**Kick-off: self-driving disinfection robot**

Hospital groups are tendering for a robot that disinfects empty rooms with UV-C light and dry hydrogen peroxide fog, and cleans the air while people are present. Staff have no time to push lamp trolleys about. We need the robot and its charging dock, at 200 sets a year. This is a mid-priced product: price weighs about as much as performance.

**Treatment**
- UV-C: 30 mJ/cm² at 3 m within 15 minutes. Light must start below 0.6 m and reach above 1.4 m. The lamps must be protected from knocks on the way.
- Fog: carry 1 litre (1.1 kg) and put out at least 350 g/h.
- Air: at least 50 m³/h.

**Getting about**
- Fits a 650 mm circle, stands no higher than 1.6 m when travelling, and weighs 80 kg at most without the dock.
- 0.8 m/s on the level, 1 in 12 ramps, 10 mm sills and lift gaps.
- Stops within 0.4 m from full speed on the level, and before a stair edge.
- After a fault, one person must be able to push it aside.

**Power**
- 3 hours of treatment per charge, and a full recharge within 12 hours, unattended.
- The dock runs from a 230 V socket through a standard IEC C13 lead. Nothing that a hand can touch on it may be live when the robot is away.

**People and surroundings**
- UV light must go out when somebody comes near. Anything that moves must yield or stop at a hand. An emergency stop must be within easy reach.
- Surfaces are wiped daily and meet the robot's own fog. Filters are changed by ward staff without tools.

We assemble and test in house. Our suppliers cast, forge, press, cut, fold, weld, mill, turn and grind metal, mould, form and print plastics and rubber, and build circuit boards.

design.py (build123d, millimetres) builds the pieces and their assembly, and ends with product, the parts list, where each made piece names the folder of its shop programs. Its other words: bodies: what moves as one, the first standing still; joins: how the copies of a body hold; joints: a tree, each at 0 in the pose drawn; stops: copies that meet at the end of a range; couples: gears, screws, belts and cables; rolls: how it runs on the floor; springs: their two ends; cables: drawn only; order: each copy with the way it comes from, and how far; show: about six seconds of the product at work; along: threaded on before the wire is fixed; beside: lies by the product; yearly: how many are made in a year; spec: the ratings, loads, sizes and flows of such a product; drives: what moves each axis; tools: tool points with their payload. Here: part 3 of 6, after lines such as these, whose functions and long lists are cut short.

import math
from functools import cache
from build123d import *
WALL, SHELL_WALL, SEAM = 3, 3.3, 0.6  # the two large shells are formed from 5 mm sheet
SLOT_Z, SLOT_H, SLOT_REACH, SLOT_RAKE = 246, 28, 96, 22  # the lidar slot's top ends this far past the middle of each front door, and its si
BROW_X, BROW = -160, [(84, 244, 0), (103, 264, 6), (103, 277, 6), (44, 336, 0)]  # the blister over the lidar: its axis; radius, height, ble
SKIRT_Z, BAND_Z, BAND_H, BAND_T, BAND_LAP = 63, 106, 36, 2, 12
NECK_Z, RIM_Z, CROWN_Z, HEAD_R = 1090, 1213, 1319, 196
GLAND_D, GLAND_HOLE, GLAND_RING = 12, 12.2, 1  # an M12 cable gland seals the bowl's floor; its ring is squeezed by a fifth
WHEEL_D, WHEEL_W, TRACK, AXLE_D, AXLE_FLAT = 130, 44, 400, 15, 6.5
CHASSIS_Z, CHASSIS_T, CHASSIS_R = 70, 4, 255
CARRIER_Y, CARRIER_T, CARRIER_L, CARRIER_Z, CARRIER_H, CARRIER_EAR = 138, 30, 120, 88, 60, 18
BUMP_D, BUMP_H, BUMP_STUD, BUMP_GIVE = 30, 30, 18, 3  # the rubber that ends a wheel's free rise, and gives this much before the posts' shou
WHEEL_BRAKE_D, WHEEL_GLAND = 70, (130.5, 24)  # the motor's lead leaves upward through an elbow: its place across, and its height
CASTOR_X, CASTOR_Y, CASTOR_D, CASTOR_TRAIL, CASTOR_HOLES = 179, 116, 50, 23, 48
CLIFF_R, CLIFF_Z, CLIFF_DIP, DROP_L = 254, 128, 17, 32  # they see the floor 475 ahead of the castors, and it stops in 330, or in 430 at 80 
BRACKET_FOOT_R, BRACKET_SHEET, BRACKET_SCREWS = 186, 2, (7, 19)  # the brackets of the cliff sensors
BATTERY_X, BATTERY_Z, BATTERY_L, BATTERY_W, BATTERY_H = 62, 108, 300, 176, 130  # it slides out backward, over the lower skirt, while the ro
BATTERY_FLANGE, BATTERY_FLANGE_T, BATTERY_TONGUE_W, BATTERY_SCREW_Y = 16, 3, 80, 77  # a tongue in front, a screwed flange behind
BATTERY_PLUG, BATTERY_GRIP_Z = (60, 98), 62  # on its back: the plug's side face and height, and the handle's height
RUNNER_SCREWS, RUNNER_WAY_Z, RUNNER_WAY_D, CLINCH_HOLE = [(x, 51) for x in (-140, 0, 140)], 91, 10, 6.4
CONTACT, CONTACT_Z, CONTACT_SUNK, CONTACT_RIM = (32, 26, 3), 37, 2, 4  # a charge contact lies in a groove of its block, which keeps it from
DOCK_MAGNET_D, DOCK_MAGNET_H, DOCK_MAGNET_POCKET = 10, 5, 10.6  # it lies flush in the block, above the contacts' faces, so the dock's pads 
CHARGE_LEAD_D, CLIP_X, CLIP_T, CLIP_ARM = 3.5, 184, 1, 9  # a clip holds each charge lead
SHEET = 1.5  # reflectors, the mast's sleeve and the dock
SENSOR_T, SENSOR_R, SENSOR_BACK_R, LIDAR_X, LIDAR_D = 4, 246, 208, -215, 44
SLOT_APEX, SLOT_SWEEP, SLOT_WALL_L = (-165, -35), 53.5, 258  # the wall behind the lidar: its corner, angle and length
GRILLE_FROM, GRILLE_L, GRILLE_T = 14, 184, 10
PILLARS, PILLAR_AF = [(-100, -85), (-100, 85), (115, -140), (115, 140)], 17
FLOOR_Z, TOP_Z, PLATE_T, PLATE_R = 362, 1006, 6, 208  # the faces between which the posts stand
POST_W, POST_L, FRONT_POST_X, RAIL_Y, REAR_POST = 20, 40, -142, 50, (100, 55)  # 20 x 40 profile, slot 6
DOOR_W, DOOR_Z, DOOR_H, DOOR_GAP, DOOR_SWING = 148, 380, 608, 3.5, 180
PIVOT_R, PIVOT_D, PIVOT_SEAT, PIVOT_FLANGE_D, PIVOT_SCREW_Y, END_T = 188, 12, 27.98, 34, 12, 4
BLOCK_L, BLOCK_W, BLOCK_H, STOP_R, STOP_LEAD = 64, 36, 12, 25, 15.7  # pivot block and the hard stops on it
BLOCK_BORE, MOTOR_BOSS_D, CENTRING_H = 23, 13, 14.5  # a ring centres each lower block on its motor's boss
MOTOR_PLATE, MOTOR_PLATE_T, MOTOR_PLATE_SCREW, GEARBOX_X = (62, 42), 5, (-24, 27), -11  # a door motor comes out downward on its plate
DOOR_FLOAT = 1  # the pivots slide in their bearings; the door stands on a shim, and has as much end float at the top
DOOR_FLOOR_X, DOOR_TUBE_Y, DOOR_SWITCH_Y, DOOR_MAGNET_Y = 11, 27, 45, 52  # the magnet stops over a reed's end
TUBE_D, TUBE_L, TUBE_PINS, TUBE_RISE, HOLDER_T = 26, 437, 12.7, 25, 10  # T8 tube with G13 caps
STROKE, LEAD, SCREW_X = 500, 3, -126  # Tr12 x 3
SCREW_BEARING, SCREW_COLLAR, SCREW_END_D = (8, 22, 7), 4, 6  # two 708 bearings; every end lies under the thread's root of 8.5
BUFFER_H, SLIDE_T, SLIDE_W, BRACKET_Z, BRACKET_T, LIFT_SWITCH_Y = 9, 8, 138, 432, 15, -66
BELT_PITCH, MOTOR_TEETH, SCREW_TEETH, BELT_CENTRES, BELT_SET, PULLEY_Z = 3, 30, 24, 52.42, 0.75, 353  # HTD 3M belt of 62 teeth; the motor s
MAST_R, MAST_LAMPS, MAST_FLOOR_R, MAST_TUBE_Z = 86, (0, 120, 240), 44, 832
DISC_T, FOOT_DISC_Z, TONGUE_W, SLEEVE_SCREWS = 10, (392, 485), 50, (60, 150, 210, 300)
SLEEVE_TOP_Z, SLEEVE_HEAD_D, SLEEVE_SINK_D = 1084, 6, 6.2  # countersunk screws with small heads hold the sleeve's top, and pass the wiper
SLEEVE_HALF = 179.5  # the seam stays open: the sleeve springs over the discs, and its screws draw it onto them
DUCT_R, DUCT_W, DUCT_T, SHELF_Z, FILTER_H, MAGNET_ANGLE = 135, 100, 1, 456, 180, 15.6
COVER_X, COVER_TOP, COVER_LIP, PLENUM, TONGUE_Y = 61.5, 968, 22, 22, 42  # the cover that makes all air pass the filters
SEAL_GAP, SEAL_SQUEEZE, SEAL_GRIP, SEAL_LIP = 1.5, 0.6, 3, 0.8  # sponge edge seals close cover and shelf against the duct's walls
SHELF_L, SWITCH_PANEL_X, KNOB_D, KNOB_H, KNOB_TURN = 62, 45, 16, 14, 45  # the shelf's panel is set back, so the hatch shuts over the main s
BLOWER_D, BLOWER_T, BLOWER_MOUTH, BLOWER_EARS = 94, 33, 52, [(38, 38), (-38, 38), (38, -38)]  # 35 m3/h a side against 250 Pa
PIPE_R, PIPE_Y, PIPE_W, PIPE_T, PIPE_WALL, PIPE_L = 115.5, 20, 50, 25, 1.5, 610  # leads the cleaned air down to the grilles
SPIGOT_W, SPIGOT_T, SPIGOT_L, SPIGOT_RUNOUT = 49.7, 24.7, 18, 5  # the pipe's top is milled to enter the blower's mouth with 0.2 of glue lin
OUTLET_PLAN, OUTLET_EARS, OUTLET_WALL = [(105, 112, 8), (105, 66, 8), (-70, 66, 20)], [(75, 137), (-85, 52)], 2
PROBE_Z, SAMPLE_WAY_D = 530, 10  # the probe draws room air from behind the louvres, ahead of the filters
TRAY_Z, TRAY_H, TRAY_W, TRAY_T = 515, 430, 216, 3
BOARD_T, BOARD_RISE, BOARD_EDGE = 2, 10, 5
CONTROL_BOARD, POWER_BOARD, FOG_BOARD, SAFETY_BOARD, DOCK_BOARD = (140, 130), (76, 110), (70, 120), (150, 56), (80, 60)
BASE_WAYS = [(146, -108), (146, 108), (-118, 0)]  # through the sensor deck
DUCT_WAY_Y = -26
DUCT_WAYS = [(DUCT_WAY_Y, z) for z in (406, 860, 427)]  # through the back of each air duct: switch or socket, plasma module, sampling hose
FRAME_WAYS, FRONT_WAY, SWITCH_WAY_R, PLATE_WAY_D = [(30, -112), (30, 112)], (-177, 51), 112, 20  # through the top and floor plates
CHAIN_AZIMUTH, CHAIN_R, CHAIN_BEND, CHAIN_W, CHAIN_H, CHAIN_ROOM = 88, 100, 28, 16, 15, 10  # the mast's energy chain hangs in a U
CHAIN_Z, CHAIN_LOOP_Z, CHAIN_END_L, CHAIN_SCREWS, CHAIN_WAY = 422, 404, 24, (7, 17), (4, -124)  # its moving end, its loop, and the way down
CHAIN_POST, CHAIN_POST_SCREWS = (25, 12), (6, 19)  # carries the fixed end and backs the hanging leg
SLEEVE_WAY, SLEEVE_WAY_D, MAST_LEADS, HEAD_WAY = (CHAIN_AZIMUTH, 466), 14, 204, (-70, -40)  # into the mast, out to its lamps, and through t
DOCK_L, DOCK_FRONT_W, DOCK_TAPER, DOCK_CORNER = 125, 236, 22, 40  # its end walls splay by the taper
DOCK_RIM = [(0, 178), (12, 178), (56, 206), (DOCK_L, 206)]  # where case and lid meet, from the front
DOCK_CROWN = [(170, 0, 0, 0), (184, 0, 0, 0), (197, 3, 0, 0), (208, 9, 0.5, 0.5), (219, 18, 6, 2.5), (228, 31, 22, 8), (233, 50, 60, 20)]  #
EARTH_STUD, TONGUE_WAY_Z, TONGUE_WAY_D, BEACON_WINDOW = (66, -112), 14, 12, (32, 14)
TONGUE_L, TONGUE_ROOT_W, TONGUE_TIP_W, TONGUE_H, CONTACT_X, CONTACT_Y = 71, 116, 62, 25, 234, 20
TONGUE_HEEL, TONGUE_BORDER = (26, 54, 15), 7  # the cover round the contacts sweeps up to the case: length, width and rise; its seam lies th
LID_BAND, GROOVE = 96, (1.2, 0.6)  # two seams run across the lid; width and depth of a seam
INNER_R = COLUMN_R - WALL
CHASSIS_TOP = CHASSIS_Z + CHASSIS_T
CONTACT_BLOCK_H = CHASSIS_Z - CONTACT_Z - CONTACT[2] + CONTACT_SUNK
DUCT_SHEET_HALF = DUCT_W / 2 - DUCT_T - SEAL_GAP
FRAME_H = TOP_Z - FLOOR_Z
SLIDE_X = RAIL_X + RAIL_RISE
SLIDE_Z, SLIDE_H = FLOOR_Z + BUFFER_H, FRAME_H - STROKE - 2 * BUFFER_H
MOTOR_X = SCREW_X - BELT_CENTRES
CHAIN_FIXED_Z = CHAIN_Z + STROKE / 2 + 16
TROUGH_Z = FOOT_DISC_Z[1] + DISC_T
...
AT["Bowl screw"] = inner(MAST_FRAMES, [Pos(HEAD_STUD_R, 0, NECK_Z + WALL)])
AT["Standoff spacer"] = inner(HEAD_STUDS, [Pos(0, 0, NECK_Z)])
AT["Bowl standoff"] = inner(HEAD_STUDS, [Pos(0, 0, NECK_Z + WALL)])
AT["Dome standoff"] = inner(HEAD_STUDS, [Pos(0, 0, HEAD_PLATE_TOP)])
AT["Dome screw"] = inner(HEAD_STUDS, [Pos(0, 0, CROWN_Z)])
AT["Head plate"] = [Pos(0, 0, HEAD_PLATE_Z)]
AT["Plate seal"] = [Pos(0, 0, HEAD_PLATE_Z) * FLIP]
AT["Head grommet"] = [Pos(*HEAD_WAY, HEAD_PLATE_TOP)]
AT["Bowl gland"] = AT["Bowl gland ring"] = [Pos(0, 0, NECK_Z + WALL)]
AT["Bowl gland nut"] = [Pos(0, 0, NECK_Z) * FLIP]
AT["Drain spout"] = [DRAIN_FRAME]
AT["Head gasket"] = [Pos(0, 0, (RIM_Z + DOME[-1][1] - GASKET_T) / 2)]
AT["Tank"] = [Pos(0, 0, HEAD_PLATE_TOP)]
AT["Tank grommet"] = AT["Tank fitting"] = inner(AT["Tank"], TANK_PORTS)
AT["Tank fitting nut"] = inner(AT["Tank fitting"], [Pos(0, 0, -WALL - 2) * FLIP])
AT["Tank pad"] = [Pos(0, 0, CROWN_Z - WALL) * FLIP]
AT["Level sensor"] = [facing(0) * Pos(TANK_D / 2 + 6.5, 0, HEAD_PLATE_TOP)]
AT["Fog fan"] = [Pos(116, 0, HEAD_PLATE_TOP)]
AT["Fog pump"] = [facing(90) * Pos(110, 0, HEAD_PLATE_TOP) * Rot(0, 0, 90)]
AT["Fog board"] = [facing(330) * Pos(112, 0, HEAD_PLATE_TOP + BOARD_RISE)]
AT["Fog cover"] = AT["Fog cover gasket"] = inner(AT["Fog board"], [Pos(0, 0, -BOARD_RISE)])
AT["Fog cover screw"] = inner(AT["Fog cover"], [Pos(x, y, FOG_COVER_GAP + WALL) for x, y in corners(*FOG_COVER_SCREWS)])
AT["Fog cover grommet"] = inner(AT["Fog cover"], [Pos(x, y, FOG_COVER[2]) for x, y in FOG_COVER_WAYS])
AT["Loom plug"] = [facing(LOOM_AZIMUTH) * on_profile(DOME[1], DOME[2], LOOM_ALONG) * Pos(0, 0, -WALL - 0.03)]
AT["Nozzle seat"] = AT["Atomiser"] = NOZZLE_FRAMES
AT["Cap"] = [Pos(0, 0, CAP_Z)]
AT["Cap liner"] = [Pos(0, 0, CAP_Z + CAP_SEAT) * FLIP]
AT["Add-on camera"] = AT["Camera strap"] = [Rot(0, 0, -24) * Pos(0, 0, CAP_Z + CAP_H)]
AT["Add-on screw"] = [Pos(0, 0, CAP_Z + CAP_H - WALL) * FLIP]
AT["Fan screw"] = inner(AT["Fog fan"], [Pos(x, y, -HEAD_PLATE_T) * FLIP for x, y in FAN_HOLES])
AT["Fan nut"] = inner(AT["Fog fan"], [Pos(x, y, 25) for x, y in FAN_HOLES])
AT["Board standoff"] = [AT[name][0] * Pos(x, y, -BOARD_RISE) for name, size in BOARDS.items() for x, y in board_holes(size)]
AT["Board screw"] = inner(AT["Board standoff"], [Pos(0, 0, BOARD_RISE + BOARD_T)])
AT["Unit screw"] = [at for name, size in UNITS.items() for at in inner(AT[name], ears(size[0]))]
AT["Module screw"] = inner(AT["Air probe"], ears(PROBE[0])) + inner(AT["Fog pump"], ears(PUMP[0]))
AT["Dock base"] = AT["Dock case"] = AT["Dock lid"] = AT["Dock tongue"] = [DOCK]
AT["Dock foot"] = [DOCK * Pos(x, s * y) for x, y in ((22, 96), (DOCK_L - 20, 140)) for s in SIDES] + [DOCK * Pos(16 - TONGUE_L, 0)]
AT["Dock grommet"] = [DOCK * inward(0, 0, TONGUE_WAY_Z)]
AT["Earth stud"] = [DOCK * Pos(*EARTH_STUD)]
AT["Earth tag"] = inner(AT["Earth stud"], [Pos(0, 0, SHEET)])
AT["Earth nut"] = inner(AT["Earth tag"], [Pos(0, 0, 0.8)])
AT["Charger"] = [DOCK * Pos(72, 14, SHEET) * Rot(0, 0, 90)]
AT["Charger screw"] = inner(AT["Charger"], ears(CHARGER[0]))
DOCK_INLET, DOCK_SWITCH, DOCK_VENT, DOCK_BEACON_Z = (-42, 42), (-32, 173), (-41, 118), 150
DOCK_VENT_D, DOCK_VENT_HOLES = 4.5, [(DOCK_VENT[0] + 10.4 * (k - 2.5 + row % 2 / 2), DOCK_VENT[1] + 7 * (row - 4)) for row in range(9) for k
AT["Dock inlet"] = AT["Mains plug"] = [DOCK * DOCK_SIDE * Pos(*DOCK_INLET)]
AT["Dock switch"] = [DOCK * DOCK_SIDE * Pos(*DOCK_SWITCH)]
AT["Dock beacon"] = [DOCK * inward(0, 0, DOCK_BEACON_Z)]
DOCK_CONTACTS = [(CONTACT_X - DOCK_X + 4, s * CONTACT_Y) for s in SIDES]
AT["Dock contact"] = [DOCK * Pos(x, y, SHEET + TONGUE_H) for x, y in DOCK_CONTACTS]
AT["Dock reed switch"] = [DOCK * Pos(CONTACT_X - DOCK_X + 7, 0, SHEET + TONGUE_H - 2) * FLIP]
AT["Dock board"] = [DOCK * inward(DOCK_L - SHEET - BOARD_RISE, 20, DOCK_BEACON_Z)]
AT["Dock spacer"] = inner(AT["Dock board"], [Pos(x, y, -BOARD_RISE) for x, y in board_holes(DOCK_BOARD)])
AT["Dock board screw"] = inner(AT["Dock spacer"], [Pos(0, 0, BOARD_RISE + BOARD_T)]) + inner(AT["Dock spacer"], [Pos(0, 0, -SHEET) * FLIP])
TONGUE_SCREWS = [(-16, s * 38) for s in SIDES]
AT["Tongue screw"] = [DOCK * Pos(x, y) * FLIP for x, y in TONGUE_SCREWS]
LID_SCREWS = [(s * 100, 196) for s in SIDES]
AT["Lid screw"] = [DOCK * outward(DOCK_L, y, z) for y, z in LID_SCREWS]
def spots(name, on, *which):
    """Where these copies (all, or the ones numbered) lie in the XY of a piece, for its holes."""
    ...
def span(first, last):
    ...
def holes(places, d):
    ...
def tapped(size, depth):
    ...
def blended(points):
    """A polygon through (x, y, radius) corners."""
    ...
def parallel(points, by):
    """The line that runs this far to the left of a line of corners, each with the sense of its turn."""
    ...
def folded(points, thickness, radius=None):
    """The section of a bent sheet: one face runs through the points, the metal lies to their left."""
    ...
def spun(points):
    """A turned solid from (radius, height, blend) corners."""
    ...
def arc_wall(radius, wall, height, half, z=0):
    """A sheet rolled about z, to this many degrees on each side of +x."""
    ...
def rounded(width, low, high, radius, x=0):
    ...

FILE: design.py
@cache
def make_cliff_bracket():
    seat = Pos(-BRACKET_FOOT_R, 0, -CHASSIS_TOP) * CLIFF_SEAT
    knee, tip = ((seat * Pos(x, 0)).position for x in (-12, 8))
    with BuildPart() as bracket:
        extrude(Plane.XZ * folded([(0, 0), (knee.X, 0), (knee.X, knee.Z), (tip.X, tip.Z)], BRACKET_SHEET), 7, both=True)
        with Locations(*[Pos(x, 0, BRACKET_SHEET) for x in BRACKET_SCREWS], seat * Pos(0, 0, BRACKET_SHEET)):
            Hole(CLEAR[4] / 2, 3)
    return bracket.part


@cache
def make_contact_block():
    with BuildPart() as block:
        with BuildSketch():
            RectangleRounded(24, 2 * (CONTACT_Y + CONTACT_RIM) + CONTACT[1], 3)
            holes([(0, s * CONTACT_Y) for s in SIDES], CLEAR[4])
        extrude(amount=-CONTACT_BLOCK_H)
        for y, width, depth in contact_grooves():
            with Locations((0, y, -CONTACT_BLOCK_H)):
                Box(CONTACT[0], width, depth, align=ON, mode=Mode.SUBTRACT)
        with Locations(*[(0, s * 6, 0) for s in SIDES]):
            tapped(4, 12)
        with Locations((0, 0, -CONTACT_BLOCK_H)):
            Hole(DOCK_MAGNET_POCKET / 2, DOCK_MAGNET_H)  # for the docking magnet
            tapped(3, DOCK_MAGNET_H + 8)
    return block.part


def contact_grooves():
    """Middle, width and depth of each."""
    return [(s * CONTACT_Y, CONTACT[1] + 0.3, CONTACT_SUNK) for s in SIDES]


@cache
def make_charge_contact():
    with BuildPart() as contact:
        with BuildSketch():
            RectangleRounded(*CONTACT[:2], 3)
        extrude(amount=CONTACT[2])
        with Locations((0, 0, CONTACT[2])):
            CounterSinkHole(CLEAR[4] / 2, 4.5, counter_sink_angle=90)
    return contact.part


@cache
def make_sensor_deck():
    with BuildPart() as deck:
        with BuildSketch():
            with Locations((-6, 0)):
                Circle(SENSOR_R)
            split(bisect_by=Plane.YZ.offset(-2), keep=Keep.BOTTOM)
            Circle(SENSOR_BACK_R)
            holes([(LIDAR_X, 0)], LIDAR_D + 1)
            for name, d, *which in [("Lidar screw", CLEAR[3]), ("Spring post", CLEAR[6]), ("Upper pillar", CLEAR[8]), ("Slot roof screw", 4), ("Unit screw", 4, 7, 8),
                                    ("Bump post", CLEAR[8]), ("Apron screw", PASS), ("Outlet screw", 4), ("Board standoff", 3, *span(1, 4))]:
                holes(spots(name, "Sensor deck", *which), d)
            holes(BASE_WAYS, 35)
        extrude(amount=SENSOR_T)
    return deck.part


def slot_wall_line(length=SLOT_WALL_L, behind=0):
    """The face of the wall behind the lidar, from the right end to the left."""
    left = [tuple((SLOT_LEFT * Pos(x, 0)).position)[:2] for x in (0, length)]
    return [p[:2] for p in parallel([(x, -y) for x, y in left[::-1]] + left, behind)]


@cache
def make_slot_wall():
    with BuildPart() as wall:
        extrude(folded(slot_wall_line(), SHEET), SLOT_H)
        for frame, side in zip(SLOT_FRAMES, (1, -1)):
            with BuildSketch(Plane(Pos(0, 0, -SLOT_Z) * frame * Pos(0, 0, SLOT_H / 2) * Rot(90, 0, 0))):
                with Locations((GRILLE_FROM + GRILLE_L / 2, 0)):
                    RectangleRounded(GRILLE_L + 0.6, SLOT_H - 5.4, 1)
                with Locations((WALL_SCREW, 0)):
                    Circle(PASS / 2)
                Polygon(*[(SLOT_WALL_L + x, side * y * SLOT_H / 2) for x, y in ((0, -1), (2, -1), (2, 1), (-20, 1))][::side], align=None)  # the end follows the flare
            extrude(amount=3, both=True, mode=Mode.SUBTRACT)
    return wall.part


@cache
def make_slot_grille():
    first, last = GRILLE_FROM - 8, WALL_SCREW + 6
    with BuildPart() as grille:
        with Locations(((first + last) / 2, SHEET + GRILLE_T / 2)):
            Box(last - first, GRILLE_T, SLOT_H, align=ON)
        with Locations((GRILLE_FROM + GRILLE_L / 2, SHEET / 2, SLOT_H / 2)):
            Box(GRILLE_L, SHEET, SLOT_H - 6)
        with Locations(*[(GRILLE_FROM + GRILLE_L / 2, 0, SLOT_H / 2 + (k - 1.5) * 5) for k in range(4)]):
            Box(GRILLE_L - 10, 30, 3.2, mode=Mode.SUBTRACT)  # the cleaned air leaves here
        with Locations((GRILLE_FROM + GRILLE_L / 2, SHEET + GRILLE_T, SLOT_H / 2)):
            Box(GRILLE_L - 10, 2 * GRILLE_T - 4, SLOT_H - 4, mode=Mode.SUBTRACT)
        with Locations(*GRILLE_HOLES):
            Hole(CLEAR[4] / 2)
        with Locations(looking((WALL_SCREW, 0, SLOT_H / 2), (0, -1, 0))):
            Hole(PILOT / 2, 20)
    return grille.part


@cache
def make_slot_roof():
    back = slot_wall_line(behind=12)
    with BuildSketch() as room:
        with Locations((-8, 0)):
            Circle(227.5)
        with Locations((BROW_X, 0)):
            Circle(BROW[2][0] - SHELL_WALL - 1)
    with BuildPart() as roof:
        with BuildSketch():
            add(blended([(-260, 260), (-260, -260), (back[-1][0], -260), *back[::-1], (back[0][0], 260)]))
            add(room.sketch, mode=Mode.INTERSECT)
            holes(GRILLE_SPOTS, CLEAR[4])
        extrude(amount=SHEET)
    return roof.part


# Frame


@cache
def make_floor_plate():
    with BuildPart() as plate:
        with BuildSketch():
            Circle(PLATE_R)
            with Locations(*inner(PANEL_FRAMES, [Pos(PIPE_R, PIPE_Y)])):
                RectangleRounded(PIPE_T + 1, PIPE_W + 1, 1, mode=Mode.SUBTRACT)
            holes(spots("Plate grommet", "Floor plate", 1, 2), PLATE_WAY_D)
            with Locations(*[(FRONT_WAY[0], s * FRONT_WAY[1]) for s in SIDES]):
                RectangleRounded(18, 38, 5, mode=Mode.SUBTRACT)
            holes([(SCREW_X, 0)], SCREW_BEARING[1] - 4)
            holes([(MOTOR_X, 0)], 25.3 + 2 * BELT_SET)
            for name, d, *which in [("Upper pillar", CLEAR[8]), ("Frame screw", CLEAR[5], *span(1, 8)), ("Housing screw", 4), ("Lift motor screw", 4 + 2 * BELT_SET), ("Door motor", BLOCK_BORE + 1),
                                    ("Pivot block screw", 5, *span(1, 6)), ("End switch screw", 3, *span(1, 7)), ("Duct foot screw", PASS), ("Shell screw", 5, 1, 2), ("Lug screw", 5, *span(1, 4)), ("Chain post screw", CLEAR[5]), ("Motor plate screw", 5)]:
                holes(spots(name, "Floor plate", *which), d)
        extrude(amount=PLATE_T)
    return plate.part


@cache
def make_top_plate():
    with BuildPart() as plate:
        with BuildSketch():
            Circle(PLATE_R)
            holes([(0, 0)], 2 * MAST_R + 8)
            add(blended([(-220, -125), (-168, -125, 6), (-168, -30, 4), (-150, -30, 4), (-150, 30, 4), (-168, 30, 4), (-168, 125, 6), (-220, 125)]), mode=Mode.SUBTRACT)  # room for the shoulder and the stop button
            holes(spots("Plate grommet", "Top plate", 3, 4, 5), PLATE_WAY_D)
            holes([(SCREW_X, 0)], 10)
            for name, d, *which in [("Frame screw", CLEAR[5], *span(9, 16)), ("Brake screw", 3), ("Door motor", 14.5), ("Pivot block screw", 5, *span(7, 12)), ("End switch screw", 3, 8), ("Duct top screw", PASS),
                                    ("Shell screw", 5, *span(3, 6)), ("Lug screw", 5, *span(5, 8)), ("Presence sensor screw", 4, 1, 4), ("Sensor post", CLEAR[4]), ("Handle block screw", 6), ("Deck standoff", CLEAR[5]), ("Unit screw", 4, *span(9, 14))]:
                holes(spots(name, "Top plate", *which), d)
        extrude(amount=PLATE_T)
    return plate.part


def groove(less=0.0):
    """A 6 mm T-slot, from the profile's face at y = 0 down."""
    half = [(3.1 - less, 1 - 5 * less), (3.1 - less, -1.8), (5.5 - less, -1.8), (5.5 - less, -3.2), (2.7 - less / 2, -6 + less)]
    return half + [(-x, y) for x, y in half[::-1]]


def post_section():
    with BuildSketch() as section:
        RectangleRounded(POST_L, POST_W, 1.5)
        faces = [Pos(s * POST_L / 2, 0) * Rot(0, 0, -90 * s) for s in SIDES] + [Pos(x, y) * Rot(0, 0, 180 * (y < 0)) for x, y in corners(POST_W, POST_W)]
        with Locations(*faces):
            add(blended(groove()), mode=Mode.SUBTRACT)
        add(blended([(-5, -2.6), (-2.4, -5.2), (-2.4, -8.2), (2.4, -8.2), (2.4, -5.2), (5, -2.6), (5, 2.6), (2.4, 5.2), (2.4, 8.2), (-2.4, 8.2), (-2.4, 5.2), (-5, 2.6)]), mode=Mode.SUBTRACT)
        holes([(s * POST_W / 2, 0) for s in SIDES], 4.2)
    return section.sketch


@cache
def make_frame_post():
    with BuildPart() as post:
        extrude(post_section(), FRAME_H)
        with Locations(*[(s * POST_W / 2, 0, z) for s in SIDES for z in (0, FRAME_H)]):
            Hole(2.5, 14)
    return post.part


@cache
def make_sensor_tray():
    with BuildPart() as tray:
        with BuildSketch():
            add(rounded(TRAY_W, 0, TRAY_H, 8))
            for name, d, *which in [("Tray screw", CLEAR[4]), ("Nose screw", 3), ("Board standoff", 3, *span(5, 8), *span(13, 16)), ("Camera screw", CLEAR[3])]:
                holes(spots(name, "Sensor tray", *which), d)
        extrude(amount=TRAY_T)
    return tray.part


@cache
def make_air_duct():
    seat, (cos, sin) = INNER_R - 3.05, polar(1, MAGNET_ANGLE)
    flange = [((seat - y * sin) / cos - DUCT_R, y) for y in (DUCT_W / 2 - DUCT_T, DUCT_W / 2 + 19)]  # the panels' magnets hold on it
    side = [(DUCT_T, DUCT_W / 2 - DUCT_T), *flange]
    with BuildPart() as duct:
        extrude(Plane.XY.offset(2 * DUCT_T) * folded([(x, -y) for x, y in side[::-1]] + side, DUCT_T), FRAME_H - 4 * DUCT_T)
        extrude(Plane.XZ * folded([(26, FRAME_H), (0, FRAME_H), (0, 0), (26, 0)], DUCT_T), 34, both=True)
        with Locations(*[(x, y, z) for x, y in DUCT_SCREWS for z in (0, FRAME_H)]):
            Hole(PILOT / 2, 3)
        with BuildSketch(Plane(outward(0, 0, -FLOOR_Z))):
            with Locations((0, DUCT_FAN_Z)):
                Circle(38)
                with Locations(*[(-x, y) for x, y in BLOWER_EARS]):
                    Circle(CLEAR[4] / 2)
            with Locations(*[(s * TONGUE_Y, COVER_Z + DUCT_T / 2) for s in SIDES]):
                Rectangle(6.4, DUCT_T + 0.3)
            with Locations(*[(y, SHELF_Z + z) for y, z in SHELF_SCREWS], *[(y, COVER_Z + z) for y, z in COVER_SCREWS], *[(0, PLASMA_Z + at.position.X) for at in ears(PLASMA[0])],
                           *[(DUCT_WAY_Y, PROBE_Z + at.position.X) for at in ears(PROBE[0])]):
                Circle(PILOT / 2)
            with Locations(*DUCT_WAYS):
                Circle(6)
        extrude(amount=DUCT_T, mode=Mode.SUBTRACT)
    return duct.part


def lip_notches(z):
    """A lip on the duct's back is narrower than its sheet, so that the edge seals run on to the back."""
    with BuildPart() as notches:
        with Locations(*[(0, s * DUCT_SHEET_HALF, z - 2 * DUCT_T) for s in SIDES]):
            Box(5 * DUCT_T, 2 * SEAL_GRIP, 2 * COVER_LIP, align=ON)
    return notches.part


@cache
def make_duct_shelf():  # carries the filters, and the switch or socket behind the hatch
    with BuildPart() as shelf:
        extrude(Plane.XZ * folded([(SWITCH_PANEL_X, -74), (SWITCH_PANEL_X, SWITCH_PANEL_X - SHELF_L), (SHELF_L, 0), (DUCT_T, 0), (DUCT_T, 24)], DUCT_T), DUCT_SHEET_HALF, both=True)
        add(lip_notches(0), mode=Mode.SUBTRACT)
        with Locations(*[outward(0, y, z) for y, z in SHELF_SCREWS]):
            Hole(PASS / 2, 3)
        with Locations(outward(SWITCH_PANEL_X, DUCT_WAY_Y, -SOCKET_DROP)):
            Hole(9.6, 3)
        with Locations(outward(SWITCH_PANEL_X, DUCT_WAY_Y, DUCT_WAYS[2][1] + 2 - SHELF_Z)):
            Hole(SAMPLE_WAY_D / 2, 3)
    return shelf.part


@cache
def make_duct_cover():  # its two tongues hook into the duct's back, and its foot presses on the filters
    top = COVER_TOP - COVER_Z
    with BuildPart() as cover:
        extrude(Plane.XZ * folded([(-5, 0), (COVER_X, 0), (COVER_X, top), (DUCT_T, top), (DUCT_T, top + COVER_LIP)], DUCT_T), DUCT_SHEET_HALF, both=True)
        with BuildSketch():
            with Locations((PLENUM, 0)):
                Rectangle(PLENUM + 5, DUCT_W, align=(Align.MAX, Align.CENTER))
            with Locations(*[(0, s * TONGUE_Y) for s in SIDES]):
                Rectangle(2 * PLENUM, 6, mode=Mode.SUBTRACT)
        extrude(amount=DUCT_T, mode=Mode.SUBTRACT)
        add(lip_notches(top), mode=Mode.SUBTRACT)
        with Locations(*[outward(0, y, z) for y, z in COVER_SCREWS]):
            Hole(PASS / 2, 3)
    return cover.part


@cache
def make_air_pipe():
    with BuildPart() as pipe:
        with BuildSketch():
            Rectangle(PIPE_T, PIPE_W)
            Rectangle(PIPE_T - 2 * PIPE_WALL, PIPE_W - 2 * PIPE_WALL, mode=Mode.SUBTRACT)
        extrude(amount=PIPE_L)
        with Locations(*[(s * (SPIGOT_T + PIPE_WALL) / 2, 0, PIPE_L) for s in SIDES]):
            Box(PIPE_WALL, PIPE_W, SPIGOT_L, align=UNDER, mode=Mode.SUBTRACT)
        with BuildSketch(Plane.YZ):
            with Locations(*[(s * (SPIGOT_W / 2 + SPIGOT_RUNOUT), PIPE_L) for s in SIDES]):
                SlotCenterToCenter(2 * SPIGOT_L, 2 * SPIGOT_RUNOUT, rotation=90)
        extrude(amount=PIPE_T, both=True, mode=Mode.SUBTRACT)
    return pipe.part


@cache
def air_outlet(side):  # a hood on the sensor deck, from the pipe's foot to the back of the grille
    mouth = [(SLOT_LEFT * Pos(GRILLE_FROM + x, SHEET + GRILLE_T + 0.8)).position for x in (2, GRILLE_L - 2)]
    line = [(x, side * y, *blend) for x, y, *blend in [(mouth[1].X, -mouth[1].Y), *OUTLET_PLAN, (mouth[0].X, -mouth[0].Y)]][::-side]
    pipe = PANEL_FRAMES[SIDES.index(side)] * Pos(PIPE_R, PIPE_Y)
    with BuildPart() as outlet:
        with BuildSketch():
            with Locations(*[(x, side * y) for x, y in OUTLET_EARS]):
                Circle(12)
                Circle(CLEAR[4] / 2, mode=Mode.SUBTRACT)
        extrude(amount=OUTLET_WALL)
        extrude(blended(line), SLOT_H)
        inside = [Vector(x, y) for x, y, _ in parallel(line, OUTLET_WALL)]
        first, last = (end + (end - before).normalized() * 5 for end, before in (inside[:2], inside[:-3:-1]))
        extrude(blended([(first.X, first.Y), *[(p.X, p.Y, corner[2] - OUTLET_WALL) for p, corner in zip(inside[1:-1], line[1:-1])], (last.X, last.Y)]), SLOT_H - OUTLET_WALL, mode=Mode.SUBTRACT)
        with Locations(pipe * Pos(0, 0, SLOT_H)):
            Box(PIPE_T + 6, PIPE_W + 6, 8, align=ON)
            Box(PIPE_T + 1, PIPE_W + 1, 20, mode=Mode.SUBTRACT)
        chamfer(outlet.faces().sort_by(Axis.Z)[-1].inner_wires()[0].edges(), 1)
        with Locations(Pos(*PILLARS[SIDES.index(side)], SLOT_H) * Rot(0, 0, side * (SLOT_SWEEP - 90)) * Pos(-5, 0)):
            Box(PILLAR_AF + 14, PILLAR_AF + 4, 10, mode=Mode.SUBTRACT)  # round the pillar
    return outlet.part


def make_left_air_outlet():
    return air_outlet(-1)


def make_right_air_outlet():
    return air_outlet(1)


# Lamp doors


@cache
def make_pivot_block():  # seat for a 6001 bearing
    with BuildPart() as block:
        with BuildSketch():
            RectangleRounded(BLOCK_W, BLOCK_L, 6)
            holes(BLOCK_HOLES, CLEAR[5])
        extrude(amount=BLOCK_H)
        with Locations((0, 0, BLOCK_H)):
            CounterBoreHole(BLOCK_BORE / 2, PIVOT_SEAT / 2, 8)
        chamfer(block.edges().filter_by(GeomType.CIRCLE).group_by(Axis.Z)[-1].sort_by(SortBy.RADIUS)[-1], 0.5)
    return block.part


@cache
def make_door_motor_plate():
    with BuildPart() as plate:
        with BuildSketch():
            with Locations((GEARBOX_X, 0)):
                RectangleRounded(*MOTOR_PLATE, 4)
            with Locations((MOTOR_PLATE_SCREW[0], 0)):
                SlotCenterToCenter(2 * MOTOR_PLATE_SCREW[1], 17, rotation=90)
            holes(MOTOR_PLATE_HOLES, CLEAR[5])
            holes([(0, 0)], BLOCK_BORE + 0.5)
        extrude(amount=MOTOR_PLATE_T)
        with Locations(*[(x, y, MOTOR_PLATE_T) for x, y in DOOR_MOTOR_HOLES]):
            CounterSinkHole(CLEAR[4] / 2, 4.5, counter_sink_angle=90)
    return plate.part


def centring_profiles():
    """Outside and inside, from the top down."""
    r, bore = BLOCK_BORE / 2 - 0.02, MOTOR_BOSS_D / 2 + 0.02
    return [(r - 0.5, CENTRING_H), (r, CENTRING_H - 0.5), (r, 0)], [(bore, CENTRING_H), (bore, 0)]


@cache
def make_centring_ring():
    outside, inside = centring_profiles()
    return spun(outside + inside[::-1])


def pivot_profile():
    """From the journal's end to the flange's face."""
    seat, r = DOOR_Z - FLOOR_Z - BLOCK_H - DOOR_FLOAT, PIVOT_D / 2 - 0.01
    return [(r - 1, seat + 11), (r, seat + 10), (r, seat), (8, seat), (8, 4.5), (PIVOT_FLANGE_D / 2, 4.5), (PIVOT_FLANGE_D / 2, 0)]


def pivot_bore():
    """Takes the door motor's 8 mm shaft with its flat, or the lamp leads."""
    with BuildSketch() as bore:
        Circle(4.03)
        split(bisect_by=Plane.YZ.offset(3.03), keep=Keep.BOTTOM)
    return bore.sketch


@cache
def make_door_pivot():
    profile = pivot_profile()
    with BuildPart() as pivot:
        add(spun([(0, 0), (0, profile[0][1]), *profile]))
        extrude(pivot_bore(), 20, mode=Mode.SUBTRACT)
        with Locations(*[(-3, s * PIVOT_SCREW_Y) for s in SIDES]):
            Hole(2)
    return pivot.part


@cache
def make_door_end():
    with BuildPart() as end:
        with BuildSketch():
            Rectangle(60, DOOR_W - 4)
            for s in SIDES:
                with Locations((s * PIVOT_R, 0)):
                    Circle(INNER_R, mode=Mode.INTERSECT)
            holes([(-3, s * PIVOT_SCREW_Y) for s in SIDES], CLEAR[4])
            holes([(0, 0)], 9)
            holes([(0, STOP_R)], 4.98)
        extrude(amount=END_T)
    return end.part


def holder_screws(centre):
    return [centre + s * (TUBE_L / 2 + 0.3 + HOLDER_SCREW) for s in SIDES]


@cache
def make_door_reflector():
    height, back = DOOR_H - 2 * END_T, DOOR_FLOOR_X + SHEET
    with BuildPart() as reflector:
        extrude(Plane.XY.offset(2 * SHEET) * folded([(-12, -69), (back, -49), (back, 49), (-12, 69)], SHEET), height - 4 * SHEET)
        extrude(Plane.XZ * folded([(-12, 0), (back, 0), (back, height), (-12, height)], SHEET), 19, both=True)
        with Locations(*[(-3, s * PIVOT_SCREW_Y) for s in SIDES]):
            Hole(CLEAR[4] / 2)
        Hole(4.6)  # for the lamp leads' bush
        with Locations(*[outward(back, s * DOOR_TUBE_Y, z) for s in SIDES for z in holder_screws(height / 2)]):
            Hole(PILOT / 2, 3)
    return reflector.part


@cache
def make_door_rib():
    with BuildPart() as rib:
        with BuildSketch():
            with Locations((DOOR_FLOOR_X + SHEET + 10, 0)):
                Rectangle(20, 92)
            with Locations((-PIVOT_R, 0)):
                Circle(INNER_R, mode=Mode.INTERSECT)
        extrude(amount=8)
    return rib.part


# Lift and mast


@cache
def make_slide_plate():
    with BuildPart() as plate:
        with BuildSketch():
            add(rounded(SLIDE_W, 0, SLIDE_H, 4))
        extrude(amount=SLIDE_T)
        with Locations(*spots("Carriage screw", "Slide plate")):
            Hole(CLEAR[4] / 2)
        with Locations(*spots("Nut bracket screw", "Slide plate"), *spots("Foot disc screw", "Slide plate")):
            Hole(CLEAR[5] / 2)
    return plate.part


@cache
def make_nut_bracket():
    reach = SLIDE_X - SCREW_X
    with BuildPart() as bracket:
        extrude(blended([(-21, -23, 8), (reach, -23), (reach, 23), (-21, 23, 8)]), BRACKET_T)
        Hole(11.05)
        with Locations(*NUT_HOLES):
            Hole(2)
        with Locations(*[outward(reach, s * 15, BRACKET_T / 2) for s in SIDES]):
            tapped(5, 12)
    return bracket.part


def housing_profiles():
    """Outside and inside, from the top down; the lip holds the two bearings down on the floor plate."""
    seat, lip = SCREW_BEARING[1] / 2, 2 * SCREW_BEARING[2]
    return [(15.5, 20), (16.5, 19), (16.5, 6), (28, 6), (28, 0)], [(seat - 2, 20), (seat - 2, lip), (seat, lip), (seat, 0.5), (seat + 0.5, 0)]


@cache
def make_screw_housing():
    outside, inside = housing_profiles()
    with BuildPart() as housing:
        add(spun(outside + inside[::-1]))
        with Locations(*HOUSING_HOLES):
            Hole(CLEAR[4] / 2)
    return housing.part


@cache
def make_foot_disc():
    with BuildPart() as disc:
        with BuildSketch():
            Circle(MAST_R - SHEET - 0.1)
            with Locations((SLIDE_X + SLIDE_T + 10, 0)):
                Rectangle(20, TONGUE_W)
            holes([(0, 0)], 90)
            holes(spots("Mast reflector screw", "Foot disc", 1, 2, 5, 6, 9, 10), 4)
        extrude(amount=DISC_T)
        with Locations(*[outward(SLIDE_X + SLIDE_T, s * 15, DISC_T / 2) for s in SIDES]):
            tapped(5, 11)
        with Locations(*[facing(a) * outward(MAST_R - SHEET, 0, DISC_T / 2) for a in SLEEVE_SCREWS]):
            tapped(4, 9)
    return disc.part

@cache
def make_cap_disc():
    with BuildPart() as disc:
        with BuildSketch():
            Circle(MAST_R - SHEET - 0.1)
            holes([(0, 0)], 90)
            holes(spots("Mast reflector screw", "Cap disc", 3, 4, 7, 8, 11, 12) + spots("Bowl screw", "Cap disc"), 4)
            holes(spots("Bowl standoff", "Cap disc"), 5)
        extrude(amount=DISC_T)
        with Locations(*[AT["Cap disc"][0].inverse() * at * Pos(0, 0, -SHEET) for at in AT["Sleeve top screw"]]):
            tapped(4, 9)
    return disc.part


@cache
def make_mast_reflector():
    with BuildPart() as reflector:
        extrude(Plane.XY.offset(2 * SHEET) * folded([(29, -38), (0, -22), (0, 22), (29, 38)], SHEET), TROUGH_H - 4 * SHEET)
        extrude(Plane.XZ * folded([(29, TROUGH_H), (-SHEET, TROUGH_H), (-SHEET, 0), (29, 0)], SHEET), 17, both=True)
        with Locations(*TROUGH_SCREWS):
            Hole(CLEAR[4] / 2, TROUGH_H + 1)
        middle = MAST_TUBE_Z - TROUGH_Z
        with Locations(*[outward(0, 0, z) for z in holder_screws(middle) + [middle + at.position.X for at in ears(BALLAST[0])]]):
            Hole(PILOT / 2, 3)
        with Locations(*[outward(0, 0, middle + s * MAST_LEADS) for s in SIDES]):
            Hole(4, 3)  # lamp leads
    return reflector.part


@cache
def make_mast_sleeve():
    low = FOOT_DISC_Z[0]
    with BuildPart() as sleeve:
        add(arc_wall(MAST_R, SHEET, NECK_Z - 0.5 - low, SLEEVE_HALF))
        for azimuth in MAST_LAMPS:
            add(arc_wall(MAST_R + 1, SHEET + 2, TUBE_L + 28, 25, MAST_TUBE_Z - TUBE_L / 2 - 14 - low), rotation=(0, 0, azimuth), mode=Mode.SUBTRACT)
        add(arc_wall(MAST_R + 1, SHEET + 2, TROUGH_Z + 3 - low, 19, -1), mode=Mode.SUBTRACT)  # for the discs' tongues
        with Locations(*[AT["Mast sleeve"][0].inverse() * at for at in AT["Sleeve screw"]]):
            Hole(CLEAR[5] / 2, 3)  # oversize, for the reflectors' length
        with Locations(*[AT["Mast sleeve"][0].inverse() * at for at in AT["Sleeve top screw"]]):
            CounterSinkHole(CLEAR[4] / 2, SLEEVE_SINK_D / 2, 3, counter_sink_angle=90)
        with Locations(*[AT["Mast sleeve"][0].inverse() * at for at in AT["Chain saddle screw"]]):
            Hole(PILOT / 2, 12)
        with Locations(Rot(0, 0, SLEEVE_WAY[0]) * outward(MAST_R, 0, SLEEVE_WAY[1] - low)):
            Hole(SLEEVE_WAY_D / 2, 4)
    return sleeve.part


@cache
def make_chain_saddle():
    with BuildPart() as saddle:
        with Locations((0, CHAIN_END_L / 2)):
            Box(CHAIN_W, CHAIN_END_L, 10, align=UNDER)
        with Locations((0, 0, CHAIN_H / 2 - CHAIN_R)):
            Cylinder(MAST_R, 3 * CHAIN_END_L, rotation=(90, 0, 0), mode=Mode.SUBTRACT)
        with Locations(*[(0, y) for y in CHAIN_SCREWS]):
            Hole(PASS / 2)
    return saddle.part


@cache
def make_chain_post():
    end = CHAIN_FIXED_Z - FLOOR_Z
    with BuildPart() as post:
        Box(*CHAIN_POST, end + CHAIN_END_L, align=(Align.MIN, Align.CENTER, Align.MIN))
        with Locations(*[(x, 0) for x in CHAIN_POST_SCREWS]):
            tapped(5, 12)
        with Locations(*[inward(0, 0, end + y) for y in CHAIN_SCREWS]):
            tapped(3, 8)
    return post.part


@cache
def make_board(size):
    with BuildPart() as board:
        with BuildSketch():
            Rectangle(*size)
            holes(board_holes(size), 3.2)
        extrude(amount=BOARD_T)
    return board.part


def make_power_board():
    return make_board(POWER_BOARD)


def make_control_board():
    return make_board(CONTROL_BOARD)


def make_fog_board():
    return make_board(FOG_BOARD)


def make_safety_board():
    return make_board(SAFETY_BOARD)


def make_dock_board():
    return make_board(DOCK_BOARD)


# Dock


def dock_outline(front=0.0, ends=0.0, back=0.0):
    """The dock's corners from above, set in at the front, the ends and the back."""
    half = [(x, DOCK_FRONT_W / 2 + x * math.tan(math.radians(DOCK_TAPER)) - ends / polar(1, DOCK_TAPER)[0]) for x in (DOCK_L - back, front)]
    return half + [(x, -y) for x, y in half[::-1]]


def dock_plan(front=0.0, ends=0.0, back=0.0):
    return blended([(*p, radius) for p, radius in zip(dock_outline(front, ends, back), (0, DOCK_CORNER - ends / 3, DOCK_CORNER - ends / 3, 0))])


def tongue_plan(inset=0.0):
    half = [(-0.3 - inset, TONGUE_ROOT_W / 2 - 1.5 * inset), (inset - TONGUE_L, TONGUE_TIP_W / 2 - 0.7 * inset, 24 - inset)]
    return blended(half + [(x, -y, *rest) for x, y, *rest in half[::-1]])


def above_rim(more=0.0):
    with BuildPart() as room:
        extrude(Plane.XZ * blended([(-5, DOCK_RIM[0][1] + more), *[(x, z + more, 24) for x, z in DOCK_RIM[1:3]], (DOCK_L + 5, DOCK_RIM[3][1] + more), (DOCK_L + 5, 260), (-5, 260)]), DOCK_W, both=True)
    return room.part


@cache
def make_dock_case():
    with BuildPart() as case:
        extrude(Plane.XY.offset(SHEET) * folded(dock_outline(back=SHEET / 2), SHEET, DOCK_CORNER - SHEET), DOCK_RIM[3][1] - SHEET)
        add(above_rim(), mode=Mode.SUBTRACT)
        with BuildSketch(Plane(DOCK_SIDE)):
            with Locations(DOCK_INLET):
                Rectangle(27.5, 20)  # IEC C14
            with Locations(DOCK_SWITCH):
                Rectangle(19.2, 22)
                with Locations((0, 25)):
                    SlotOverall(11, 2.5)
            with Locations(*DOCK_VENT_HOLES):
                Circle(DOCK_VENT_D / 2)
        extrude(amount=-SHEET, mode=Mode.SUBTRACT)
        with Locations(inward(0, 0, DOCK_BEACON_Z)):
            Box(*BEACON_WINDOW, 6, mode=Mode.SUBTRACT)
        with Locations(inward(0, 0, TONGUE_WAY_Z)):
            Hole(TONGUE_WAY_D / 2, 3)  # leads to the tongue
    return case.part


@cache
def make_dock_base():
    with BuildPart() as base:
        extrude(Plane.XZ * folded([(DOCK_L - 8, 0), (DOCK_L, 0), (DOCK_L, DOCK_RIM[3][1])], SHEET), DOCK_W / 2 - 3, both=True)
        with BuildSketch():
            add(dock_plan(back=7))
            add(tongue_plan())
            Rectangle(2, TONGUE_ROOT_W)
        extrude(amount=SHEET)
        with Locations(*TONGUE_SCREWS):
            Hole(PASS / 2)
        with Locations(*spots("Charger screw", "Dock base")):
            Hole(PILOT / 2)
        with Locations(EARTH_STUD):
            Hole(2)
        with Locations(*[outward(DOCK_L, y, z) for y, z in LID_SCREWS]):
            Hole(PASS / 2, 3)
        with Locations(*[DOCK.inverse() * at for at in AT["Dock spacer"]]):
            Hole(CLEAR[3] / 2, 3)
    return base.part


@cache
def dock_crown(wall=0.0):
    with BuildPart() as crown:
        for z, *insets in DOCK_CROWN:
            with BuildSketch(Plane.XY.offset(z - wall * min(1, insets[0] / 30) - wall * (z == DOCK_CROWN[0][0]))):
                add(dock_plan(*[inset + wall for inset in insets]))
        loft()
    return crown.part


@cache
def make_dock_lid():
    with BuildPart() as seams:
        with Locations(*[(DOCK_L / 2, s * LID_BAND / 2, DOCK_RIM[0][1]) for s in SIDES]):
            Box(DOCK_L + 10, GROOVE[0], 60, align=ON)
        add(dock_crown(GROOVE[1]), mode=Mode.SUBTRACT)
    with BuildPart() as lid:
        add(dock_crown())
        add(dock_crown(2), mode=Mode.SUBTRACT)
        add(above_rim(0.3), mode=Mode.INTERSECT)
        add(seams.part, mode=Mode.SUBTRACT)
        with Locations(*[(DOCK_L - SHEET - 5, y, z - 6) for y, z in LID_SCREWS]):
            Box(10, 10, 23, align=ON)
        with Locations(*[outward(DOCK_L, y, z) for y, z in LID_SCREWS]):
            Hole(PILOT / 2, 15)
    return lid.part


@cache
def make_dock_tongue():
    top, (length, width, rise) = SHEET + TONGUE_H, TONGUE_HEEL
    with BuildSketch() as seam:
        add(tongue_plan(TONGUE_BORDER))
        add(tongue_plan(TONGUE_BORDER + GROOVE[0]), mode=Mode.SUBTRACT)
    with BuildSketch(Plane.XZ) as heel:
        with BuildLine():
            Polyline((-length, top), (-length, top - 1), (-0.3, top - 1), (-0.3, top + rise), (-3, top + rise))
            RadiusArc((-3, top + rise), (-length, top), 2 * rise)
        make_face()
    with BuildPart() as tongue:
        extrude(Plane.XY.offset(SHEET) * tongue_plan(), TONGUE_H)
        fillet(tongue.edges().group_by(Axis.Z)[-1].filter_by(lambda e: e.center().X < -1), 3)
        extrude(Plane.XY.offset(top) * seam.sketch, -GROOVE[1], mode=Mode.SUBTRACT)
        extrude(heel.sketch, width / 2, both=True)
        extrude(Plane.XY.offset(SHEET) * tongue_plan(2), TONGUE_H - 2, mode=Mode.SUBTRACT)
        with Locations(*[(x, y, SHEET) for x, y in TONGUE_SCREWS]):
            Cylinder(4.5, TONGUE_H - 1, align=ON)
            Hole(PILOT / 2, 12)
        with Locations(*DOCK_CONTACTS):
            Hole(8)
        with Locations(inward(0, 0, TONGUE_WAY_Z)):
            Hole(8.5, 4)
    return tongue.part


# Standard parts


@cache
def cap_screw(d, length):  # ISO 4762
    head = {3: 5.5, 4: 7, 5: 8.5, 6: 10, 8: 13}[d]
    with BuildPart() as screw:
        add(spun([(0, -length), (0.38 * d, -length), (d / 2, 0.12 * d - length), (d / 2, 0), (head / 2, 0), (head / 2, 0.9 * d), (0.45 * head, d), (0, d)]))
        with BuildSketch(Plane.XY.offset(d)):
            RegularPolygon(0.4 * d, 6, major_radius=False)
        extrude(amount=-0.55 * d, mode=Mode.SUBTRACT)
    return screw.part


@cache
def button_screw(d, length):  # ISO 7380
    r, high = {3: 5.7, 4: 7.6, 5: 9.5, 6: 10.5}[d] / 2, 0.55 * d
    with BuildPart() as screw:
        add(spun([(0, -length), (0.38 * d, -length), (d / 2, 0.12 * d - length), (d / 2, 0), (r, 0), (r, 0.15 * high), (0.8 * r, 0.62 * high), (0.45 * r, high), (0, high)]))
        with BuildSketch(Plane.XY.offset(high)):
            RegularPolygon(0.31 * d, 6, major_radius=False)
        extrude(amount=-0.6 * high, mode=Mode.SUBTRACT)
    return screw.part


@cache
def sunk_screw(d, length):  # ISO 10642
    with BuildPart() as screw:
        add(spun([(0, -length), (0.4 * d, -length), (d / 2, 0.1 * d - length), (d / 2, -0.62 * d), (1.12 * d, 0), (0, 0)]))
        with BuildSketch():
            RegularPolygon(0.31 * d, 6, major_radius=False)
        extrude(amount=-0.45 * d, mode=Mode.SUBTRACT)
    return screw.part


@cache
def make_sleeve_top_screw():
    with BuildPart() as screw:
        add(spun([(0, -8), (1.6, -8), (2, -7.6), (2, 2 - SLEEVE_HEAD_D / 2), (SLEEVE_HEAD_D / 2, 0), (0, 0)]))
        with BuildSketch():
            RegularPolygon(1, 6, major_radius=False)
        extrude(amount=-1.8, mode=Mode.SUBTRACT)
    return screw.part


@cache
def tapping_screw(length, d=3.5):
    with BuildPart() as screw:
        add(spun([(0, -length), (0.1 * d, -length), (d / 2, 0.8 * d - length), (d / 2, 0), (0.94 * d, 0), (0.94 * d, 0.48 * d), (0.64 * d, 0.83 * d), (0, 0.83 * d)]))
        with Locations(*[Pos(0, 0, 0.83 * d) * Rot(0, 0, a) for a in (0, 90)]):
            Box(d, 0.2 * d, 0.8 * d, mode=Mode.SUBTRACT)
    return screw.part


@cache
def rod(d, length):  # set screws, studs and rubber feet, from z = 0 down
    return spun([(0, -length), (0.4 * d, -length), (d / 2, 0.1 * d - length), (d / 2, 0), (0, 0)])


@cache
def dowel(d, length):
    return spun([(0, 0), (0.4 * d, 0), (d / 2, 0.1 * d), (d / 2, length - 0.1 * d), (0.4 * d, length), (0, length)])


@cache
def disc(d, height):
    with BuildPart() as part:
        Cylinder(d / 2, height, align=ON)
    return part.part


@cache
def flanged_bush(bore, outside, length, flange):
    return spun([(bore / 2, 1), (flange / 2, 1), (flange / 2, 0), (outside / 2, 0), (outside / 2, 1.8 - length), (outside / 2 - 0.4, 1 - length), (bore / 2, 1 - length)])

@cache
def grommet(hole, bore, panel):  # its tapered lip is pushed through the panel, which reaches down from z = 0
    r = hole / 2
    return spun([(bore / 2, 2, 0.4), (r + 2, 2, 0.8), (r + 2, 0), (r, 0), (r, -panel), (r + 0.6, -panel), (r - 0.5, -panel - 2), (bore / 2, -panel - 2)])


@cache
def hex_nut(thread, flats, height):
    with BuildPart() as nut:
        with BuildSketch():
            RegularPolygon(flats / 2, 6, major_radius=False)
            holes([(0, 0)], thread)
        extrude(amount=height)
    return nut.part


@cache
def lock_nut(thread, flats, height):  # ISO 10511
    with BuildPart() as nut:
        add(hex_nut(thread, flats, height - 1.8))
        Cylinder(0.44 * flats, height, align=ON)
        Hole(thread / 2)
    return nut.part


@cache
def make_runner_nut():  # self-clinching, M5
    return spun([(2.5, -0.9), (CLINCH_HOLE / 2, -0.9), (CLINCH_HOLE / 2, 0), (4.35, 0), (4.35, 2), (2.5, 2)])


@cache
def make_charge_lead_clip():  # the lead runs along y, and is squeezed a little
    r = CHARGE_LEAD_D / 2 + CLIP_T
    with BuildPart() as clip:
        with BuildSketch(Plane.XZ):
            Rectangle(CLIP_ARM + 5, 2 * CLIP_T, align=Align.MIN)
            with Locations((0, r)):
                Circle(r)
                Circle(CHARGE_LEAD_D / 2 - 0.15, mode=Mode.SUBTRACT)
        extrude(amount=5, both=True)
        with Locations((CLIP_ARM, 0)):
            Hole(CLEAR[4] / 2)
    return clip.part


@cache
def make_bowl_gland():
    with BuildPart() as gland:
        add(spun([(0, GLAND_RING - 10), (GLAND_D / 2, GLAND_RING - 10), (GLAND_D / 2, 6), (7.2, 6), (7.2, 21, 4), (0, 21)]))
        for z, height in ((GLAND_RING, 4), (6, 7)):
            with BuildSketch(Plane.XY.offset(z)):
                RegularPolygon(7.5, 6, major_radius=False)
            extrude(amount=height)
        Hole(2)  # its insert closes on the cable
    return gland.part


def edge_seal(line, side):
    """A U of sponge rubber on the edge of a sheet that runs along this line and on to the duct's back"""
    sheet, run = ([*line, (x, line[-1][1])] for x in (2.5 * DUCT_T, -SEAL_SQUEEZE))
    mouth = Plane.XZ.offset(-side * (DUCT_SHEET_HALF - SEAL_GRIP))
    with BuildPart() as seal:
        extrude(mouth * folded(parallel(run, -SEAL_LIP), DUCT_T + 2 * SEAL_LIP, DUCT_T - SEAL_LIP), SEAL_GRIP + SEAL_GAP + SEAL_SQUEEZE, dir=(0, side, 0))
        extrude(mouth * folded(sheet, DUCT_T), SEAL_GRIP, dir=(0, side, 0), mode=Mode.SUBTRACT)
    return seal.part


@cache
def make_shelf_seal():
    return edge_seal([(SHELF_L - 6, 0)], 1)


@cache
def cover_seal(side):
    return edge_seal([(PLENUM, 0), (COVER_X, 0), (COVER_X, COVER_TOP - COVER_Z)], side)


@cache
def standoff(d, length, stud):  # male-female
    with BuildPart() as part:
        with BuildSketch():
            RegularPolygon({3: 5.5, 5: 8}[d] / 2, 6, major_radius=False)
        extrude(amount=length)
        Cylinder(d / 2, stud, align=UNDER)
        with Locations((0, 0, length)):
            Hole(d / 2, 2.5 * d)
    return part.part


@cache
def slot_nut(length, stations=(0,)):  # z = 0 is the profile's face
    with BuildPart() as nut:
        extrude(Plane.XZ * blended(groove(0.25)), length / 2, both=True)
        with Locations(*[(0, y) for y in stations]):
            Hole(2)
    return nut.part


# Bought units


@cache
def cased(size, fins=0):
    """A boxed unit with two ears, and a plug socket beside each of them."""
    length, width, height = size
    with BuildPart() as unit:
        with BuildSketch():
            RectangleRounded(length + 24, min(width, 30), 3)
            holes([at.position for at in ears(length)], CLEAR[4])
        extrude(amount=2)
        with BuildSketch():
            RectangleRounded(length, width, 3)
        extrude(amount=height)
        if fins:
            with Locations((0, 0, height)):
                with GridLocations(1, width / (fins + 1), 1, fins):
                    Box(length, width / (fins + 1) - 2, 12, mode=Mode.SUBTRACT)
        with Locations(*[(s * length / 2, 0, height / 2 - fins / 4) for s in SIDES]):
            Box(8, min(width - 12, 40), 8, mode=Mode.SUBTRACT)
    return unit.part


@cache
def make_castor_plate():
    with BuildPart() as plate:
        with BuildSketch():
            RectangleRounded(60, 60, 5)
            holes(corners(CASTOR_HOLES, CASTOR_HOLES), 6.2)
        extrude(amount=-2)
        add(spun([(0, -2), (14.4, -2), (18.4, -5.6), (4, -5.6), (4, -12.2), (5.8, -12.2), (3.6, -14), (0, -14)]))  # upper race and king pin
    return plate.part


CASTOR_AXLE = looking((-CASTOR_TRAIL, 0, CASTOR_D / 2 - CHASSIS_Z), (0, 1, 0))


@cache
def make_castor_fork():
    x, z = CASTOR_AXLE.position.X, CASTOR_AXLE.position.Z
    with BuildPart() as fork:
        extrude(Plane.YZ * folded([(14.5, -60), (14.5, -10), (-14.5, -10), (-14.5, -60)], 2, 3), 40, both=True)
        extrude(Plane.XZ * blended([(-20, -10), (x - 9, z - 8, 6), (x + 6, z - 8, 6), (20, -16), (20, -10)]), 20, both=True, mode=Mode.INTERSECT)
        with Locations((0, 0, -10)):
            Cone(20, 18.4, 4.3, align=ON)  # lower race
            Hole(4.1, 6)
        with Locations(CASTOR_AXLE):
            Cylinder(3, 35)
    return fork.part


@cache
def make_castor_wheel():
    half = [(3.1, 12.3), (7.4, 12.3), (7.4, 4), (16.5, 4), (16.5, 10), (CASTOR_D / 2, 10, 3)]
    with BuildPart() as wheel:
        with Locations(CASTOR_AXLE):
            add(spun(half + [(r, -z, *rest) for r, z, *rest in half[::-1]]))
    return wheel.part


AXLE_END, AXLE_SHOULDER = CARRIER_Y - 2 - TRACK / 2, CARRIER_Y + CARRIER_T - TRACK / 2


@cache
def make_hub_motor_stator():  # with the brake's housing, and a hollow axle for the leads
    r, brake, gland = AXLE_D / 2 - 0.02, WHEEL_BRAKE_D / 2, WHEEL_GLAND[0] - TRACK / 2
    housing = [(11, AXLE_SHOULDER + 1), (brake, AXLE_SHOULDER + 1), (brake, -WHEEL_W / 2 - 1), (11, -WHEEL_W / 2 - 1)]
    with BuildPart() as stator:
        add(spun([(0, gland - 5.5), (5.5, gland - 5.5), (5.5, AXLE_END), (r, AXLE_END), (r, AXLE_SHOULDER), (11, AXLE_SHOULDER), *housing, (11, -13), (45, -13), (45, 13), (11, 13), (11, 18), (0, 18)]))
        with Locations((0, -AXLE_FLAT - 2, AXLE_END)):
            Box(AXLE_D, 4, AXLE_SHOULDER - AXLE_END, align=ON, mode=Mode.SUBTRACT)
        with Locations(looking((0, 0, gland), (0, 1, 0))):
            Cylinder(5, WHEEL_GLAND[1], align=ON)
            Cylinder(3, WHEEL_GLAND[1], align=ON, mode=Mode.SUBTRACT)
        Cylinder(4, 4 - gland, align=UNDER, mode=Mode.SUBTRACT)
    return stator.part


@cache
def make_hub_motor_rotor():
    w = WHEEL_W / 2
    return spun([(11.05, -w), (46, -w), (50, 3 - w), (50, w - 3), (46, w), (0, w), (0, 18.1), (11.05, 18.1), (11.05, 13.5), (45.5, 13.5), (45.5, -13.5), (11.05, -13.5)])


@cache
def make_tyre():
    w = WHEEL_W / 2 - 3
    return spun([(50, -w), (WHEEL_D / 2, -w, 9), (WHEEL_D / 2, w, 9), (50, w)])


@cache
def make_bump_spring():
    return spun([(0, -BUMP_H), (BUMP_D / 2, -BUMP_H, 4), (BUMP_D / 2, 0), (4, 0), (4, BUMP_STUD), (0, BUMP_STUD)])


@cache
def make_battery():
    back, tip = BATTERY_L / 2, BATTERY_L / 2 + BATTERY_FLANGE
    with BuildPart() as battery:
        Box(BATTERY_L, BATTERY_W, BATTERY_H, align=ON)
        fillet(battery.edges(), 4)
        extrude(Plane.XZ * blended([(0, 0), (0, BATTERY_FLANGE_T), (5 - tip, BATTERY_FLANGE_T), (-tip, 1), (-tip, 0)]), BATTERY_TONGUE_W / 2, both=True)  # the tongue has a lead-in
        Box(tip, BATTERY_W - 8, BATTERY_FLANGE_T, align=(Align.MIN, Align.CENTER, Align.MIN))
        with Locations(*BATTERY_HOLES):
            Hole(CLEAR[6] / 2)
        with Locations((back, *BATTERY_PLUG)):
            Box(BATTERY_FLANGE, 30, 26, align=(Align.MIN, Align.MAX, Align.CENTER))  # keyed, angled plug
        with BuildSketch(Plane.XY.offset(BATTERY_GRIP_Z)):
            with Locations((back, 0)):
                RectangleRounded(48, 100, 10)  # handle
                RectangleRounded(40, 88, 6, mode=Mode.SUBTRACT)
        extrude(amount=6, both=True)
    return battery.part


@cache
def make_drop_sensor():
    with BuildPart() as sensor:
        Box(14, 14, DROP_L, align=UNDER)
        fillet(sensor.edges().filter_by(Axis.Z), 3)
        Hole(2, 10)
    return sensor.part


@cache
def make_sonar():
    return spun([(0, 0.5), (8, 0.5), (8, -BAND_T - 0.25), (10, -BAND_T - 0.25), (10, -18), (0, -18)])


@cache
def make_docking_magnet():
    with BuildPart() as magnet:
        Cylinder(DOCK_MAGNET_D / 2, DOCK_MAGNET_H, align=UNDER)
        CounterSinkHole(CLEAR[3] / 2, 3.4, counter_sink_angle=90)
    return magnet.part
